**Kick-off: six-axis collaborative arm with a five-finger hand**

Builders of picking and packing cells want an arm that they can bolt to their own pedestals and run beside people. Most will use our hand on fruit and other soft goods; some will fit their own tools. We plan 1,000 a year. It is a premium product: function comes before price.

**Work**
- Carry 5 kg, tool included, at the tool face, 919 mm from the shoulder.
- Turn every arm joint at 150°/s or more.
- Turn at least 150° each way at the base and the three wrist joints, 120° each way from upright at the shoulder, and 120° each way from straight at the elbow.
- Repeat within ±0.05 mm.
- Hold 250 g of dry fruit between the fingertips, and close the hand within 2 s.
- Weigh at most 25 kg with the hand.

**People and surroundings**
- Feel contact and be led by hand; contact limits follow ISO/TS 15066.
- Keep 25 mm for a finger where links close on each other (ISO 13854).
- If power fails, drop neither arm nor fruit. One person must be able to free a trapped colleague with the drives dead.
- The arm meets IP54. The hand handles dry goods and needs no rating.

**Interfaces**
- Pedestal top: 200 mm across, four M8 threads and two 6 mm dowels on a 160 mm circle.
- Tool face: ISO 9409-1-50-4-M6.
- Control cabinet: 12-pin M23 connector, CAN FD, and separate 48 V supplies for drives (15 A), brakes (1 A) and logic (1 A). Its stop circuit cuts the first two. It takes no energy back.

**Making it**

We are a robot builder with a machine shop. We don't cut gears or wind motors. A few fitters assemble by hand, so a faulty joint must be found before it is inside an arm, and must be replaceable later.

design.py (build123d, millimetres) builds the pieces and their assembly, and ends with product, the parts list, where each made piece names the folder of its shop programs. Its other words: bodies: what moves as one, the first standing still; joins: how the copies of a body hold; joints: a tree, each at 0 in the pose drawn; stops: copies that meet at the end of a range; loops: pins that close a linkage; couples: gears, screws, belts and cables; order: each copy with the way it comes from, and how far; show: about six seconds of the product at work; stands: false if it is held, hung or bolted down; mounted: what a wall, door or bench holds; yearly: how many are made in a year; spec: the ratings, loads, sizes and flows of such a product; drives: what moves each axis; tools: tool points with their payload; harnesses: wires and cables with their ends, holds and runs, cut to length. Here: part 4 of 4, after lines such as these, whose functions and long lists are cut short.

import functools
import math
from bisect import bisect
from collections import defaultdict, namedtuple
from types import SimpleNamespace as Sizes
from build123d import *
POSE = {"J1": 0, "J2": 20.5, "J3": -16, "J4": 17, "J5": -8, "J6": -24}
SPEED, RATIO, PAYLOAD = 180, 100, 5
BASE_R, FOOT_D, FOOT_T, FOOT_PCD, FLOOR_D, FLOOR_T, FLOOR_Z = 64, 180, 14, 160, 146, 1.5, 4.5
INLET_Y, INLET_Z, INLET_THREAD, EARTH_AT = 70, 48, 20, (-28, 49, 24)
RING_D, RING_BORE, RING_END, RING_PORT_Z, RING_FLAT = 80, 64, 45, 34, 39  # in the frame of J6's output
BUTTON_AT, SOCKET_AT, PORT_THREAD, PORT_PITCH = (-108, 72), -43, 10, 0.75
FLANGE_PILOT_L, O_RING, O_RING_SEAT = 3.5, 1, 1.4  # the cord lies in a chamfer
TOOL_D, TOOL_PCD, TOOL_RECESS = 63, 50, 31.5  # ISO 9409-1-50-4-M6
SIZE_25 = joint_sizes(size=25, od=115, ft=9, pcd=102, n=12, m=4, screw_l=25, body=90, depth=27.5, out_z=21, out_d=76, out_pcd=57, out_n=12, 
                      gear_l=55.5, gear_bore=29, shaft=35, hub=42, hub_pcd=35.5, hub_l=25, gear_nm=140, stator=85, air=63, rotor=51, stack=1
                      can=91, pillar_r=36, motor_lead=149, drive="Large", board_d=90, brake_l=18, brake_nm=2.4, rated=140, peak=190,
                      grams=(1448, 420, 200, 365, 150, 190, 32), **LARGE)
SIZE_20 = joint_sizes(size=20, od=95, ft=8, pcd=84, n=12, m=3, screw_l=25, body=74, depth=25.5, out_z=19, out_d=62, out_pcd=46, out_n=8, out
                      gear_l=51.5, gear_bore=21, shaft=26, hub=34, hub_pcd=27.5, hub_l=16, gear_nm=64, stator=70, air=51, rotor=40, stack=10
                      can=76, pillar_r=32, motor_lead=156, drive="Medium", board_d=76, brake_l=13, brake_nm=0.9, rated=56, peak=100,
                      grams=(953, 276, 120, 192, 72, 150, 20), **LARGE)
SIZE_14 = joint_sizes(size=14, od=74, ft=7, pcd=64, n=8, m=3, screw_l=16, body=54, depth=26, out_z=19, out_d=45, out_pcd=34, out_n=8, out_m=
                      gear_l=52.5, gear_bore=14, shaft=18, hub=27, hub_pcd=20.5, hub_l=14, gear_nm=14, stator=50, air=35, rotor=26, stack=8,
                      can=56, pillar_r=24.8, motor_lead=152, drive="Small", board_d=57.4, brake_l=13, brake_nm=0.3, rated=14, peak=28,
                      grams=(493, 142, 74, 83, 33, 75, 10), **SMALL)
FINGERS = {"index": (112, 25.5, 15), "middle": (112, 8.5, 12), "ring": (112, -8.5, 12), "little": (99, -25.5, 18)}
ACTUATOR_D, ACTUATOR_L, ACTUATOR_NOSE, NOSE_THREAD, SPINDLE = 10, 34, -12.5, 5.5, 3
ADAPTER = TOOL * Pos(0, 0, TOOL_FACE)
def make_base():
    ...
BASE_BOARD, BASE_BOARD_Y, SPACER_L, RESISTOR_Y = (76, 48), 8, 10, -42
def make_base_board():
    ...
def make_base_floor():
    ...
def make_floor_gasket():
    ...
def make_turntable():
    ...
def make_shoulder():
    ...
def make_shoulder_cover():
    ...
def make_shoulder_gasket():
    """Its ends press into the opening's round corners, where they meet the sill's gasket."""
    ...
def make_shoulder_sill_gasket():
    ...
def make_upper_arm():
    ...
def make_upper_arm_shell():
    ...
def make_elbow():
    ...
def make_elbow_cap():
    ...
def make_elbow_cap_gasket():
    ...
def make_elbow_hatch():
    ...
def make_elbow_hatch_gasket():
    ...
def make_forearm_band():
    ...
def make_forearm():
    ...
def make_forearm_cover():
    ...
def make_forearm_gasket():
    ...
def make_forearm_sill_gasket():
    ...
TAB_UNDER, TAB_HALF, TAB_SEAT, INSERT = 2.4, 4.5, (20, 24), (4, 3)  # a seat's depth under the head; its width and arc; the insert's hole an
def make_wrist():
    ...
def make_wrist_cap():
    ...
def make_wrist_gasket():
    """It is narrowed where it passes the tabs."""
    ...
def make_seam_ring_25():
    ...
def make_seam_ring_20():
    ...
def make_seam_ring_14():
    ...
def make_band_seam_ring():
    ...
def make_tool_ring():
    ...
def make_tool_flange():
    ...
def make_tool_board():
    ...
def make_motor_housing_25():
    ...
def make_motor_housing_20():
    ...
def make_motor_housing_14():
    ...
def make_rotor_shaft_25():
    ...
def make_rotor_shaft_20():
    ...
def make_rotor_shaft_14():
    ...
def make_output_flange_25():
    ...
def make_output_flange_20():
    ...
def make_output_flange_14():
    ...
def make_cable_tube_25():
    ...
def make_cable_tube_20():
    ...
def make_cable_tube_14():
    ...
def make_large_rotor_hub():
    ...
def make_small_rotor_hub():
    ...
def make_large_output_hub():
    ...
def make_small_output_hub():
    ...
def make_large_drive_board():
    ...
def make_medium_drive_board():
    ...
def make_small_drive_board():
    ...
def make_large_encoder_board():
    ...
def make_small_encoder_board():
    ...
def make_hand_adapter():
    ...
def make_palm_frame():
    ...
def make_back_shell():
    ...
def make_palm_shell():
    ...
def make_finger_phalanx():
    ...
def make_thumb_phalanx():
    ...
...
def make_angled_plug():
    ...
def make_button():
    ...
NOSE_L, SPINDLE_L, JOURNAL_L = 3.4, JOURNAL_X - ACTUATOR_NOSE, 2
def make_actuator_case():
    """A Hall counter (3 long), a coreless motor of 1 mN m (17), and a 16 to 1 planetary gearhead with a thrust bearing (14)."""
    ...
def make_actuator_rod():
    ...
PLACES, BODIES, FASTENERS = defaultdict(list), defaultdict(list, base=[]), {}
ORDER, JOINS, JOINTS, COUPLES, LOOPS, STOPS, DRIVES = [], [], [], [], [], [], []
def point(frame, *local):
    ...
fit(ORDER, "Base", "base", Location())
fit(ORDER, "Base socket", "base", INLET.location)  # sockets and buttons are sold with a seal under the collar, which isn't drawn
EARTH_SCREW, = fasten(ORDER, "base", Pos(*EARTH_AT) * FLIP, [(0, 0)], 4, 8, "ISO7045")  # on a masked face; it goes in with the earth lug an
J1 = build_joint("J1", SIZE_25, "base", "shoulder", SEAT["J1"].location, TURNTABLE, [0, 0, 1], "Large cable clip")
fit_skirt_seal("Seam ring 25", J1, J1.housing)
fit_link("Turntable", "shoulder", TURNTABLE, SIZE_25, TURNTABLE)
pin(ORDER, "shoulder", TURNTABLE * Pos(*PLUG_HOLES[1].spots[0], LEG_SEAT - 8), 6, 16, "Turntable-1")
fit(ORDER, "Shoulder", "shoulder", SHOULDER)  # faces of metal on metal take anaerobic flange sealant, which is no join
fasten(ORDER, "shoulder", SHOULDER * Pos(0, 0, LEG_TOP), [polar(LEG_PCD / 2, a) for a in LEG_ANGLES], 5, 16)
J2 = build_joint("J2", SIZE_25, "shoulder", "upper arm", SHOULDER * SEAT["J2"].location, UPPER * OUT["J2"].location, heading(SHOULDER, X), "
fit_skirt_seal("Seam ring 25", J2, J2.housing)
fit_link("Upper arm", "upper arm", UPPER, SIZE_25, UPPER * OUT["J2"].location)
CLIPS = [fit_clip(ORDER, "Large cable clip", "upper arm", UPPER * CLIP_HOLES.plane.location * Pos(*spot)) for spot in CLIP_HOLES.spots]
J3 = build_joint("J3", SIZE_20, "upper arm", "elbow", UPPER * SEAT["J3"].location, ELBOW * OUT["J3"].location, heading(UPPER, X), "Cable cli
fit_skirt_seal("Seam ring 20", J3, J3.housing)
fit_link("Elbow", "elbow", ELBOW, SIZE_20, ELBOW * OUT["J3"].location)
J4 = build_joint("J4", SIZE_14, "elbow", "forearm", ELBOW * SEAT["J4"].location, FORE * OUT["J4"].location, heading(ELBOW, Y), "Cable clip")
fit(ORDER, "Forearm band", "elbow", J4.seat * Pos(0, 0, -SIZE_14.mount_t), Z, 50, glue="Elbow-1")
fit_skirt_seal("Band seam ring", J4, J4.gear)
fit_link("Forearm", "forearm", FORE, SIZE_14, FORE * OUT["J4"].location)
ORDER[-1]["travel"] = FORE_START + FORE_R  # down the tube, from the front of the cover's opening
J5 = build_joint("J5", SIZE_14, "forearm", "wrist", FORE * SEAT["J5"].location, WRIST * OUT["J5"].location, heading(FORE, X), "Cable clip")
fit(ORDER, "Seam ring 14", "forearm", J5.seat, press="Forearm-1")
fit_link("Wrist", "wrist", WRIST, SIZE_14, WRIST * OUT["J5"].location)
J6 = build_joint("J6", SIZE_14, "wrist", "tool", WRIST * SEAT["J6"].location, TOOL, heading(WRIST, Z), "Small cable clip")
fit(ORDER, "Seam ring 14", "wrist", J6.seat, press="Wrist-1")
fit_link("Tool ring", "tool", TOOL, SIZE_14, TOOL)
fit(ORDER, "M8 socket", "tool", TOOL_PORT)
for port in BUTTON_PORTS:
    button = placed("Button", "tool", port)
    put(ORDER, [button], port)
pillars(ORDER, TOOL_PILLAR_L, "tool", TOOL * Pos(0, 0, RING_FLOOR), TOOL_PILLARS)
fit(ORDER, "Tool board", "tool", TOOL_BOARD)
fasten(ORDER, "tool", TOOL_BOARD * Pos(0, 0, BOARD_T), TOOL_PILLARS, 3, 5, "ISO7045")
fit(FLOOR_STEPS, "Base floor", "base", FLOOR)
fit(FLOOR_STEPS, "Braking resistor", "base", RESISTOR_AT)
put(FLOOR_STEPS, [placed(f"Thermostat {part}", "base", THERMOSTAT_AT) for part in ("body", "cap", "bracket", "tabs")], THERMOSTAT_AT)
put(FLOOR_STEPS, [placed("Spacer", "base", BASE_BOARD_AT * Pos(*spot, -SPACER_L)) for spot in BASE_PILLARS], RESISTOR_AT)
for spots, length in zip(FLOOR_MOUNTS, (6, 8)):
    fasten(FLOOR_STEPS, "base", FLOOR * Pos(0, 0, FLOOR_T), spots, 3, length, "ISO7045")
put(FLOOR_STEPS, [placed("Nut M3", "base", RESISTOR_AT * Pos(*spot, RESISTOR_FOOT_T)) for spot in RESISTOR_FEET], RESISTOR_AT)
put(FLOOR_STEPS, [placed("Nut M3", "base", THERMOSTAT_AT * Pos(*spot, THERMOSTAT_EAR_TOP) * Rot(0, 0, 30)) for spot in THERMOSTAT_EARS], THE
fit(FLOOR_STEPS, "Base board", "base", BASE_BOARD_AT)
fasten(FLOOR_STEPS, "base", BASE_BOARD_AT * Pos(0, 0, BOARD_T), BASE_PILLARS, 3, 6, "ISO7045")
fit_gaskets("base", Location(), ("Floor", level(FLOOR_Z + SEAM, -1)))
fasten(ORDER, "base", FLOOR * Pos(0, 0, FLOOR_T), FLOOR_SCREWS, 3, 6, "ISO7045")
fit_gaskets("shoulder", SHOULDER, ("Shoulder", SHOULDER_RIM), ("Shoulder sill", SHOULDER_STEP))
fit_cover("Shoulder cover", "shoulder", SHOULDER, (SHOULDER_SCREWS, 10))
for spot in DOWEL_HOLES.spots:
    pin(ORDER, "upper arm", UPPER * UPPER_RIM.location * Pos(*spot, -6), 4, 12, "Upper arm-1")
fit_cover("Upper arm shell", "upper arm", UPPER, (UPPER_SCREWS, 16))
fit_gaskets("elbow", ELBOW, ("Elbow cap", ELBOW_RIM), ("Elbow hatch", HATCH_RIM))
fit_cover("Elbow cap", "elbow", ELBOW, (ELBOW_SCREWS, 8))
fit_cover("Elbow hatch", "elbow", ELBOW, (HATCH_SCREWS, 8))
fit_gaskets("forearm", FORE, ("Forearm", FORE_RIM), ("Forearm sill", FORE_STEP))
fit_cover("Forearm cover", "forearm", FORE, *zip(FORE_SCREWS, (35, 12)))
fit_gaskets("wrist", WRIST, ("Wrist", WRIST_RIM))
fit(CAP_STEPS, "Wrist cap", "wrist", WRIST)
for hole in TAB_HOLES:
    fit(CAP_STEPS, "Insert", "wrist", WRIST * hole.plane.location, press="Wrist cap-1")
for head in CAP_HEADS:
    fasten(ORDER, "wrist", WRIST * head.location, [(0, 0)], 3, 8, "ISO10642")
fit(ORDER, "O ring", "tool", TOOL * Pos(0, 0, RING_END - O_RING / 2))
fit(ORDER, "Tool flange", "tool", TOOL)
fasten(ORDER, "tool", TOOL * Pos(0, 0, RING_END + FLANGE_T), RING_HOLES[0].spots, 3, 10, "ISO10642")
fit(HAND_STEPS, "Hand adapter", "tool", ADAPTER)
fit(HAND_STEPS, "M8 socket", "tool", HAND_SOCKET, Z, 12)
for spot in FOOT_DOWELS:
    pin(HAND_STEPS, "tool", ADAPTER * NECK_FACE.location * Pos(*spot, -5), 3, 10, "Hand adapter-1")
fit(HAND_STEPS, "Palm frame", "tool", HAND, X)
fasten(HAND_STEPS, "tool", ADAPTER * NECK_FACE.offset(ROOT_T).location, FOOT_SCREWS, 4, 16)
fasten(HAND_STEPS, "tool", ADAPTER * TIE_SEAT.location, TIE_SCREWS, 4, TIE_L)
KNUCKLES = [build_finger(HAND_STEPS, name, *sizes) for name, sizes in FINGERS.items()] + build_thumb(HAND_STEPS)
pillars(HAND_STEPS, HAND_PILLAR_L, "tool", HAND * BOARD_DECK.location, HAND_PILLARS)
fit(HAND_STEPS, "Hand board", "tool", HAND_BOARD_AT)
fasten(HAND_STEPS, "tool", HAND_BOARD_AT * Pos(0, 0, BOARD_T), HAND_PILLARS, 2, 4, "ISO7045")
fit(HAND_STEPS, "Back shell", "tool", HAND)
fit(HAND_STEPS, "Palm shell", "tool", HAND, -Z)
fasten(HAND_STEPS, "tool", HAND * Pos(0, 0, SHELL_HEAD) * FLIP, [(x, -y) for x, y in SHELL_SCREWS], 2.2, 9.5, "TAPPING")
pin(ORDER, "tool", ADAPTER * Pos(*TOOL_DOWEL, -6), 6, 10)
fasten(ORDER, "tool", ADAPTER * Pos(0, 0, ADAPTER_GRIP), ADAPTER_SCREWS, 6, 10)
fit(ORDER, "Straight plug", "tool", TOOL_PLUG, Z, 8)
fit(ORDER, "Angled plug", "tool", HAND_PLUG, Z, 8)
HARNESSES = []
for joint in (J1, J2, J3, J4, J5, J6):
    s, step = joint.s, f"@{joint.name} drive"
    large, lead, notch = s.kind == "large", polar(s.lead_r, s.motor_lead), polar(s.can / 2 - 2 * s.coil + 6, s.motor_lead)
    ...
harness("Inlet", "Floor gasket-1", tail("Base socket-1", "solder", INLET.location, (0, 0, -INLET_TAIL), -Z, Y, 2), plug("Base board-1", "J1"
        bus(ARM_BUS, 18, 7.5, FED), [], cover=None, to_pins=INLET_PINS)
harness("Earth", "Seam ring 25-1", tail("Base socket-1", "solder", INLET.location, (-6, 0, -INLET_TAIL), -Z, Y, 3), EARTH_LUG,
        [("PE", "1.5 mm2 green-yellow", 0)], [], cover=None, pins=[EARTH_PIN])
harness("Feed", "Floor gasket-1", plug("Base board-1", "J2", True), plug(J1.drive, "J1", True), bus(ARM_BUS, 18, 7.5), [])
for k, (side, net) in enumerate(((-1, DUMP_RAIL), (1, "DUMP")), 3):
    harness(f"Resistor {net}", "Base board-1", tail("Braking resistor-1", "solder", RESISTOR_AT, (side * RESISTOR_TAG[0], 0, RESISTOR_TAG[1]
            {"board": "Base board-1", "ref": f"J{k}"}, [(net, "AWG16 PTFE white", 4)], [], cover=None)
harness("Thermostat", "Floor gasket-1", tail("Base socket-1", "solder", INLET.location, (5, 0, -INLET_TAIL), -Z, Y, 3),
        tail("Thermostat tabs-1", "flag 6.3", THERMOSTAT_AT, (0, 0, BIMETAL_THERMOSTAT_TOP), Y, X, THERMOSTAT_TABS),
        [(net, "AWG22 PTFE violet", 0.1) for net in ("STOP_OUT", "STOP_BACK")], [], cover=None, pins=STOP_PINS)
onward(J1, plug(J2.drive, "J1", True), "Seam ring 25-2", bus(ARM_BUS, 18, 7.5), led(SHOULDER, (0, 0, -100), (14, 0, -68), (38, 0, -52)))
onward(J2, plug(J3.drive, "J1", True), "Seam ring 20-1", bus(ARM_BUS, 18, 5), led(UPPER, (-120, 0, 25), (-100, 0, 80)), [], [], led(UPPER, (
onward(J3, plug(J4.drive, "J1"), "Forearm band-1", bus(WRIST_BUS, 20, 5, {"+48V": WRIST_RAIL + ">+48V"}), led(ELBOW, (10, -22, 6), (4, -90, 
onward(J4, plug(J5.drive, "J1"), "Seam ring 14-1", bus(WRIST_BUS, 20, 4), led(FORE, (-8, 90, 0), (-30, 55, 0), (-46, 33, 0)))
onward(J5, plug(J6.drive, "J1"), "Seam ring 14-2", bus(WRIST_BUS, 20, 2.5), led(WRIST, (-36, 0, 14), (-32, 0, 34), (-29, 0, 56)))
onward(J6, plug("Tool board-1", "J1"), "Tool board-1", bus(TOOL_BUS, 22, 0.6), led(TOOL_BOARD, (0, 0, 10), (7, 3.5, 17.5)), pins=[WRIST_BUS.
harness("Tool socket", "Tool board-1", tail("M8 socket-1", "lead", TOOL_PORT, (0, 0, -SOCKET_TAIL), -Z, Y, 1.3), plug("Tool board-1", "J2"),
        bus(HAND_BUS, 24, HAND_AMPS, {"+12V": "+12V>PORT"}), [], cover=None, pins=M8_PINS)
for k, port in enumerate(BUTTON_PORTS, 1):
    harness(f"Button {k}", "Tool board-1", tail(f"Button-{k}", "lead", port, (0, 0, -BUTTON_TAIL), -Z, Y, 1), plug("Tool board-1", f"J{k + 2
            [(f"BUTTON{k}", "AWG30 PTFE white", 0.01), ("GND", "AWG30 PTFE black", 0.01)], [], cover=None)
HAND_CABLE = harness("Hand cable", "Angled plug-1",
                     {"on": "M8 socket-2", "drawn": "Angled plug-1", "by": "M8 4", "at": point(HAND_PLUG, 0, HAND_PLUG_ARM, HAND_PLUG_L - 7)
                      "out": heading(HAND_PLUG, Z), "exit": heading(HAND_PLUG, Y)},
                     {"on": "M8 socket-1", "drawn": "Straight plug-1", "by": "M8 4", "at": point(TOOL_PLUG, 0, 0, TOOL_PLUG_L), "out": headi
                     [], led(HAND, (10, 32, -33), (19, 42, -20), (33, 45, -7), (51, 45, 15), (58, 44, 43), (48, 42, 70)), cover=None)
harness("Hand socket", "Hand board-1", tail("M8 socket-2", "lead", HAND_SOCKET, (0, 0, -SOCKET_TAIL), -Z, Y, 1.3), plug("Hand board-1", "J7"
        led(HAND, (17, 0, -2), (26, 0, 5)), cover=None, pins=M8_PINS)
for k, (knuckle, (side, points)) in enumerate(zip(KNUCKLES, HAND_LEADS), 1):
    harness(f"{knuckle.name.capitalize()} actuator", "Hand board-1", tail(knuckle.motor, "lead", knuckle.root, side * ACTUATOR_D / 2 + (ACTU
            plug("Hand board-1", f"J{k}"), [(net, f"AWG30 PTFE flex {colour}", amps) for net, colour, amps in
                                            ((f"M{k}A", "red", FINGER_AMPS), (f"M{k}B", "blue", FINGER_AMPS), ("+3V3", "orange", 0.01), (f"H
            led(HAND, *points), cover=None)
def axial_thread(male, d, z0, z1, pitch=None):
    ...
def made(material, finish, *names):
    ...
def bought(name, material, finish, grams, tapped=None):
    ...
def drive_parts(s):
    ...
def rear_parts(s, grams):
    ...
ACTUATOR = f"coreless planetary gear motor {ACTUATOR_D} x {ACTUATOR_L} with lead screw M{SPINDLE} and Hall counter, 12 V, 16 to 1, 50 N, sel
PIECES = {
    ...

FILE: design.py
    **made("rubber NBR", "black rubber", "Fingertip"),
    **drive_parts(SIZE_25), **drive_parts(SIZE_20), **drive_parts(SIZE_14),
    **rear_parts(SIZE_25, (21, 6, 0.4, 1.8)), **rear_parts(SIZE_14, (16, 5, 0.2, 1)),
    "O ring": {"bought": f"ORING {RING_BORE}x{O_RING}"}, "Insert": {"bought": f"INSERT M3x{INSERT[1]}"}, "Nut M3": {"bought": "ISO4032 M3"},
    **{name: {"bought": f"{standard} {name.split()[-1]}"} for name, (standard, _, _) in FASTENERS.items()},
    **{name: bought(f"male-female hexagon standoff M{m} x {length} + {stud}, brass", "brass", "brass", round(0.02 * m * m * length, 1),
                    [axial_thread(True, m, 0, -stud), axial_thread(False, m, length, length - tapped)]) for name, (m, length, stud, tapped) in PILLARS.items()},
    **{name: bought(f"nylon P-clip {bundle} mm, 8 wide, M3", "PA6", "black plastic", 0.4) for name, bundle in BUNDLES.items()},
    **{name: bought(f"slit rubber cable bush for a hole of {bore:g}, cable {bundle:g}", "rubber EPDM", "black rubber", round(0.009 * bore ** 2, 1)) for name, (bore, bundle) in GRIPS.items()},
    "Spacer": bought(f"female hexagon standoff M3 x {SPACER_L}, brass", "brass", "brass", 1.7, [axial_thread(False, 3, 0, SPACER_L)]),
    "Braking resistor": bought("aluminium-housed wirewound resistor 3.3 ohm, size HS50, for pulses of 250 J", "aluminium", "#c9a227 anodised", 32),
    **{f"Thermostat {part}": bought("bimetal disc thermostat, 80 C, opens when hot, 10 A", *sold) for part, *sold in (
        ("body", "phenolic", "black plastic", 2.4), ("cap", "aluminium", "aluminium", 0.8), ("bracket", "zinc steel", "zinc steel", 1.5), ("tabs", "tinned brass", "tin", 1.4))},
    "Base socket": bought("circular connector M23, 12 pins, panel, 160 V, 10 A", "brass", "nickel", 48, [axial_thread(True, INLET_THREAD, 0, -INLET_TAIL)]),
    "M8 socket": bought("circular connector M8 A, 4 pins, panel, 30 V, 3 A", "brass", "nickel", 6,
                        [axial_thread(True, PORT_THREAD, 0, -SOCKET_TAIL), axial_thread(False, 8, SOCKET_FACE, -4, 1)]),
    "Straight plug": bought("moulded M8 plug, 4 pins, straight", "TPU", "black plastic", 5, [axial_thread(True, 8, 0, -6, 1)]),
    "Angled plug": bought("moulded M8 plug, 4 pins, angled", "TPU", "black plastic", 6, [axial_thread(True, 8, 0, -6, 1)]),
    "Button": bought("piezo push button 10 mm, momentary, 24 V, 0.1 A", "stainless steel", "stainless steel", 5, [axial_thread(True, PORT_THREAD, 0, -BUTTON_TAIL)]),
    "Finger actuator": bought(ACTUATOR, "steel", "blackened steel", 13, [axial_thread(True, NOSE_THREAD, 0, NOSE_L)]),
    "Finger actuator rod": bought(ACTUATOR, "steel", "steel", 1.3, [axial_thread(True, SPINDLE, NOSE_L, SPINDLE_L)]),
}


def copies(name, piece):
    return [place * piece for place in PLACES[name]]


def fasteners(name):
    standard, d, length = FASTENERS[name]
    return copies(name, make_pin(d, length) if standard == "ISO2338" else make_screw(standard, d, length))


if __name__ == "__main__":
    assembly = Compound(children=[
        *copies("Base", make_base()),  # Base
        *copies("Shoulder", make_shoulder()),  # Shoulder
        *copies("Upper arm", make_upper_arm()),  # Upper arm
        *copies("Upper arm shell", make_upper_arm_shell()),  # Upper arm shell
        *copies("Elbow", make_elbow()),  # Elbow
        *copies("Forearm", make_forearm()),  # Forearm
        *copies("Wrist", make_wrist()),  # Wrist
        *copies("Turntable", make_turntable()),  # Turntable
        *copies("Shoulder cover", make_shoulder_cover()),  # Shoulder cover
        *copies("Elbow cap", make_elbow_cap()),  # Elbow cap
        *copies("Elbow hatch", make_elbow_hatch()),  # Elbow hatch
        *copies("Forearm cover", make_forearm_cover()),  # Forearm cover
        *copies("Wrist cap", make_wrist_cap()),  # Wrist cap
        *copies("Seam ring 25", make_seam_ring_25()),  # Seam ring 25
        *copies("Seam ring 20", make_seam_ring_20()),  # Seam ring 20
        *copies("Seam ring 14", make_seam_ring_14()),  # Seam ring 14
        *copies("Band seam ring", make_band_seam_ring()),  # Band seam ring
        *copies("Floor gasket", make_floor_gasket()),  # Floor gasket
        *copies("Shoulder gasket", make_shoulder_gasket()),  # Shoulder gasket
        *copies("Shoulder sill gasket", make_shoulder_sill_gasket()),  # Shoulder sill gasket
        *copies("Elbow cap gasket", make_elbow_cap_gasket()),  # Elbow cap gasket
        *copies("Elbow hatch gasket", make_elbow_hatch_gasket()),  # Elbow hatch gasket
        *copies("Forearm gasket", make_forearm_gasket()),  # Forearm gasket
        *copies("Forearm sill gasket", make_forearm_sill_gasket()),  # Forearm sill gasket
        *copies("Wrist gasket", make_wrist_gasket()),  # Wrist gasket
        *copies("Forearm band", make_forearm_band()),  # Forearm band
        *copies("Base floor", make_base_floor()),  # Base floor
        *copies("Palm frame", make_palm_frame()),  # Palm frame
        *copies("Tool ring", make_tool_ring()),  # Tool ring
        *copies("Tool flange", make_tool_flange()),  # Tool flange
        *copies("Motor housing 25", make_motor_housing_25()),  # Motor housing 25
        *copies("Motor housing 20", make_motor_housing_20()),  # Motor housing 20
        *copies("Motor housing 14", make_motor_housing_14()),  # Motor housing 14
        *copies("Large rotor hub", make_large_rotor_hub()),  # Large rotor hub
        *copies("Large output hub", make_large_output_hub()),  # Large output hub
        *copies("Small rotor hub", make_small_rotor_hub()),  # Small rotor hub
        *copies("Small output hub", make_small_output_hub()),  # Small output hub
        *copies("Rotor shaft 25", make_rotor_shaft_25()),  # Rotor shaft 25
        *copies("Rotor shaft 20", make_rotor_shaft_20()),  # Rotor shaft 20
        *copies("Rotor shaft 14", make_rotor_shaft_14()),  # Rotor shaft 14
        *copies("Output flange 25", make_output_flange_25()),  # Output flange 25
        *copies("Output flange 20", make_output_flange_20()),  # Output flange 20
        *copies("Output flange 14", make_output_flange_14()),  # Output flange 14
        *copies("Base board", make_base_board()),  # Base board
        *copies("Large drive board", make_large_drive_board()),  # Large drive board
        *copies("Medium drive board", make_medium_drive_board()),  # Medium drive board
        *copies("Small drive board", make_small_drive_board()),  # Small drive board
        *copies("Large encoder board", make_large_encoder_board()),  # Large encoder board
        *copies("Small encoder board", make_small_encoder_board()),  # Small encoder board
        *copies("Tool board", make_tool_board()),  # Tool board
        *copies("Hand board", make_hand_board()),  # Hand board
        *copies("Hand adapter", make_hand_adapter()),  # Hand adapter
        *copies("Back shell", make_back_shell()),  # Back shell
        *copies("Palm shell", make_palm_shell()),  # Palm shell
        *copies("Knuckle", make_knuckle()),  # Knuckle
        *copies("Thumb knuckle", make_thumb_knuckle()),  # Thumb knuckle
        *copies("Finger phalanx", make_finger_phalanx()),  # Finger phalanx
        *copies("Thumb phalanx", make_thumb_phalanx()),  # Thumb phalanx
        *copies("Tip bone", make_tip_bone()),  # Tip bone
        *copies("Thumb base", make_thumb_base()),  # Thumb base
        *copies("Finger link", make_finger_link()),  # Finger link
        *copies("Thumb link", make_thumb_link()),  # Thumb link
        *copies("Cable tube 25", make_cable_tube_25()),  # Cable tube 25
        *copies("Cable tube 20", make_cable_tube_20()),  # Cable tube 20
        *copies("Cable tube 14", make_cable_tube_14()),  # Cable tube 14
        *copies("Spindle nut", make_spindle_nut()),  # Spindle nut
        *copies("Fingertip", make_fingertip()),  # Fingertip
        *copies("Gear housing 25", make_gear_housing(SIZE_25)),  # Gear housing 25
        *copies("Gear output 25", make_gear_output(SIZE_25)),  # Gear output 25
        *copies("Wave generator 25", make_wave_generator(SIZE_25)),  # Wave generator 25
        *copies("Motor stator 25", make_stator(SIZE_25)),  # Motor stator 25
        *copies("Motor rotor 25", make_rotor(SIZE_25)),  # Motor rotor 25
        *copies("Brake 25", make_brake(SIZE_25)),  # Brake 25
        *copies("Brake disc 25", make_brake_disc(SIZE_25)),  # Brake disc 25
        *copies("Gear housing 20", make_gear_housing(SIZE_20)),  # Gear housing 20
        *copies("Gear output 20", make_gear_output(SIZE_20)),  # Gear output 20
        *copies("Wave generator 20", make_wave_generator(SIZE_20)),  # Wave generator 20
        *copies("Motor stator 20", make_stator(SIZE_20)),  # Motor stator 20
        *copies("Motor rotor 20", make_rotor(SIZE_20)),  # Motor rotor 20
        *copies("Brake 20", make_brake(SIZE_20)),  # Brake 20
        *copies("Brake disc 20", make_brake_disc(SIZE_20)),  # Brake disc 20
        *copies("Gear housing 14", make_gear_housing(SIZE_14)),  # Gear housing 14
        *copies("Gear output 14", make_gear_output(SIZE_14)),  # Gear output 14
        *copies("Wave generator 14", make_wave_generator(SIZE_14)),  # Wave generator 14
        *copies("Motor stator 14", make_stator(SIZE_14)),  # Motor stator 14
        *copies("Motor rotor 14", make_rotor(SIZE_14)),  # Motor rotor 14
        *copies("Brake 14", make_brake(SIZE_14)),  # Brake 14
        *copies("Brake disc 14", make_brake_disc(SIZE_14)),  # Brake disc 14
        *copies("Bearing 6805 inner ring", make_bearing_ring(*SIZE_25.bearing, outer=False)),  # Bearing 6805 inner ring
        *copies("Bearing 6805 outer ring", make_bearing_ring(*SIZE_25.bearing, outer=True)),  # Bearing 6805 outer ring
        *copies("Bearing 6702 inner ring", make_bearing_ring(*SIZE_25.tube_bearing, outer=False)),  # Bearing 6702 inner ring
        *copies("Bearing 6702 outer ring", make_bearing_ring(*SIZE_25.tube_bearing, outer=True)),  # Bearing 6702 outer ring
        *copies("Large rotor encoder ring", make_rotor_encoder_ring(SIZE_25)),  # Large rotor encoder ring
        *copies("Large output encoder ring", make_output_encoder_ring(SIZE_25)),  # Large output encoder ring
        *copies("Large cable guard", make_cable_guard(SIZE_25)),  # Large cable guard
        *copies("Bearing 6802 inner ring", make_bearing_ring(*SIZE_14.bearing, outer=False)),  # Bearing 6802 inner ring
        *copies("Bearing 6802 outer ring", make_bearing_ring(*SIZE_14.bearing, outer=True)),  # Bearing 6802 outer ring
        *copies("Bearing 6700 inner ring", make_bearing_ring(*SIZE_14.tube_bearing, outer=False)),  # Bearing 6700 inner ring
        *copies("Bearing 6700 outer ring", make_bearing_ring(*SIZE_14.tube_bearing, outer=True)),  # Bearing 6700 outer ring
        *copies("Small rotor encoder ring", make_rotor_encoder_ring(SIZE_14)),  # Small rotor encoder ring
        *copies("Small output encoder ring", make_output_encoder_ring(SIZE_14)),  # Small output encoder ring
        *copies("Small cable guard", make_cable_guard(SIZE_14)),  # Small cable guard
        *copies("O ring", make_o_ring()),  # O ring
        *copies("Insert", make_insert()),  # Insert
        *copies("Nut M3", make_nut()),  # Nut M3
        *fasteners("Pan screw M4x8"),  # Pan screw M4x8
        *fasteners("Cap screw M3x25"),  # Cap screw M3x25
        *fasteners("Countersunk screw M3x12"),  # Countersunk screw M3x12
        *fasteners("Set screw M2x4"),  # Set screw M2x4
        *fasteners("Dowel pin 4x12"),  # Dowel pin 4x12
        *fasteners("Countersunk screw M3x8"),  # Countersunk screw M3x8
        *fasteners("Set screw M2x2.5"),  # Set screw M2x2.5
        *fasteners("Pan screw M3x6"),  # Pan screw M3x6
        *fasteners("Pan screw M3x8"),  # Pan screw M3x8
        *fasteners("Cap screw M4x25"),  # Cap screw M4x25
        *fasteners("Cap screw M4x16"),  # Cap screw M4x16
        *fasteners("Dowel pin 6x16"),  # Dowel pin 6x16
        *fasteners("Cap screw M5x16"),  # Cap screw M5x16
        *fasteners("Cap screw M3x16"),  # Cap screw M3x16
        *fasteners("Cap screw M3x14"),  # Cap screw M3x14
        *fasteners("Dowel pin 3x10"),  # Dowel pin 3x10
        *fasteners("Cap screw M3x12"),  # Cap screw M3x12
        *fasteners("Pan screw M3x5"),  # Pan screw M3x5
        *fasteners("Cap screw M3x10"),  # Cap screw M3x10
        *fasteners("Cap screw M3x8"),  # Cap screw M3x8
        *fasteners("Cap screw M3x35"),  # Cap screw M3x35
        *fasteners("Countersunk screw M3x10"),  # Countersunk screw M3x10
        *fasteners("Dowel pin 2x14"),  # Dowel pin 2x14
        *fasteners("Dowel pin 2x6"),  # Dowel pin 2x6
        *fasteners("Pan screw M2x4"),  # Pan screw M2x4
        *fasteners("Tapping screw 2.2x9.5"),  # Tapping screw 2.2x9.5
        *fasteners("Dowel pin 6x10"),  # Dowel pin 6x10
        *fasteners("Cap screw M6x10"),  # Cap screw M6x10
        *copies("Pillar 30", make_pillar(*PILLARS["Pillar 30"])),  # Pillar 30
        *copies("Pillar 25", make_pillar(*PILLARS["Pillar 25"])),  # Pillar 25
        *copies("Pillar 8", make_pillar(*PILLARS["Pillar 8"])),  # Pillar 8
        *copies("Pillar 5", make_pillar(*PILLARS["Pillar 5"])),  # Pillar 5
        *copies("Pillar 3", make_pillar(*PILLARS["Pillar 3"])),  # Pillar 3
        *copies("Large cable clip", make_cable_clip(BUNDLES["Large cable clip"])),  # Large cable clip
        *copies("Cable clip", make_cable_clip(BUNDLES["Cable clip"])),  # Cable clip
        *copies("Small cable clip", make_cable_clip(BUNDLES["Small cable clip"])),  # Small cable clip
        *copies("Cable grip 13x4.5", make_cable_grip(*GRIPS["Cable grip 13x4.5"])),  # Cable grip 13x4.5
        *copies("Cable grip 13x3", make_cable_grip(*GRIPS["Cable grip 13x3"])),  # Cable grip 13x3
        *copies("Cable grip 8.5x3", make_cable_grip(*GRIPS["Cable grip 8.5x3"])),  # Cable grip 8.5x3
        *copies("Cable grip 8.5x2.5", make_cable_grip(*GRIPS["Cable grip 8.5x2.5"])),  # Cable grip 8.5x2.5
        *copies("Spacer", make_spacer()),  # Spacer
        *copies("Braking resistor", make_resistor()),  # Braking resistor
        *copies("Thermostat body", make_bimetal_thermostat_body()),  # Thermostat body
        *copies("Thermostat cap", make_bimetal_thermostat_cap()),  # Thermostat cap
        *copies("Thermostat bracket", make_bimetal_thermostat_bracket()),  # Thermostat bracket
        *copies("Thermostat tabs", make_bimetal_thermostat_tabs()),  # Thermostat tabs
        *copies("Base socket", make_base_socket()),  # Base socket
        *copies("M8 socket", make_m8_socket()),  # M8 socket
        *copies("Straight plug", make_straight_plug()),  # Straight plug
        *copies("Angled plug", make_angled_plug()),  # Angled plug
        *copies("Button", make_button()),  # Button
        *copies("Finger actuator", make_actuator_case()),  # Finger actuator
        *copies("Finger actuator rod", make_actuator_rod()),  # Finger actuator rod
    ])

GRASP = {**{f"{name} nut": 6.5 for name in FINGERS}, "thumb swing nut": 0, "thumb nut": 3}
OPEN = {**{f"{name} nut": -2 for name in FINGERS}, "thumb swing nut": -5, "thumb nut": 0}

product = {
    "name": "Six-axis collaborative arm with a five-finger hand",
    "yearly": 1000,
    "pieces": PIECES, "bodies": dict(BODIES), "joins": JOINS, "joints": JOINTS, "couples": COUPLES, "loops": LOOPS, "stops": STOPS,
    "drives": DRIVES, "order": ORDER, "harnesses": HARNESSES,
    "tools": [{"on": "Tool flange-1", "at": point(ADAPTER, 0, 0, 0), "payload_kg": PAYLOAD}],
    "stands": False, "mounted": ["Base-1"],
    "show": [
        {"move": {"J1": 15, "J2": 22, "J3": 14, "J4": -17, "J5": -22, "J6": 30, **OPEN}, "seconds": 1.3},
        {"move": GRASP, "seconds": 1.1},
        {"move": {"J1": -20, "J2": -8, "J3": -6, "J4": 25, "J5": -35, "J6": -30}, "seconds": 1.2},
        {"move": {"J1": -60, "J2": 16, "J3": 12, "J4": -17, "J5": -15, "J6": 60}, "seconds": 1.2},
        {"move": OPEN, "seconds": 1.1},
        {"move": {joint: 0 for joint in (*POSE, *OPEN)}, "seconds": 1.3}],
    "spec": {"grams": 20700, "volts": 48, "watts": 225,  # estimates: 20.1 kg of arm and 0.6 kg of hand
             "ip": 54,  # of the arm; the hand is open at its knuckles
             "mates": [["Tool flange-1", f"PCD {TOOL_PCD}"], ["Base-1", f"PCD {FOOT_PCD}"]]},
}
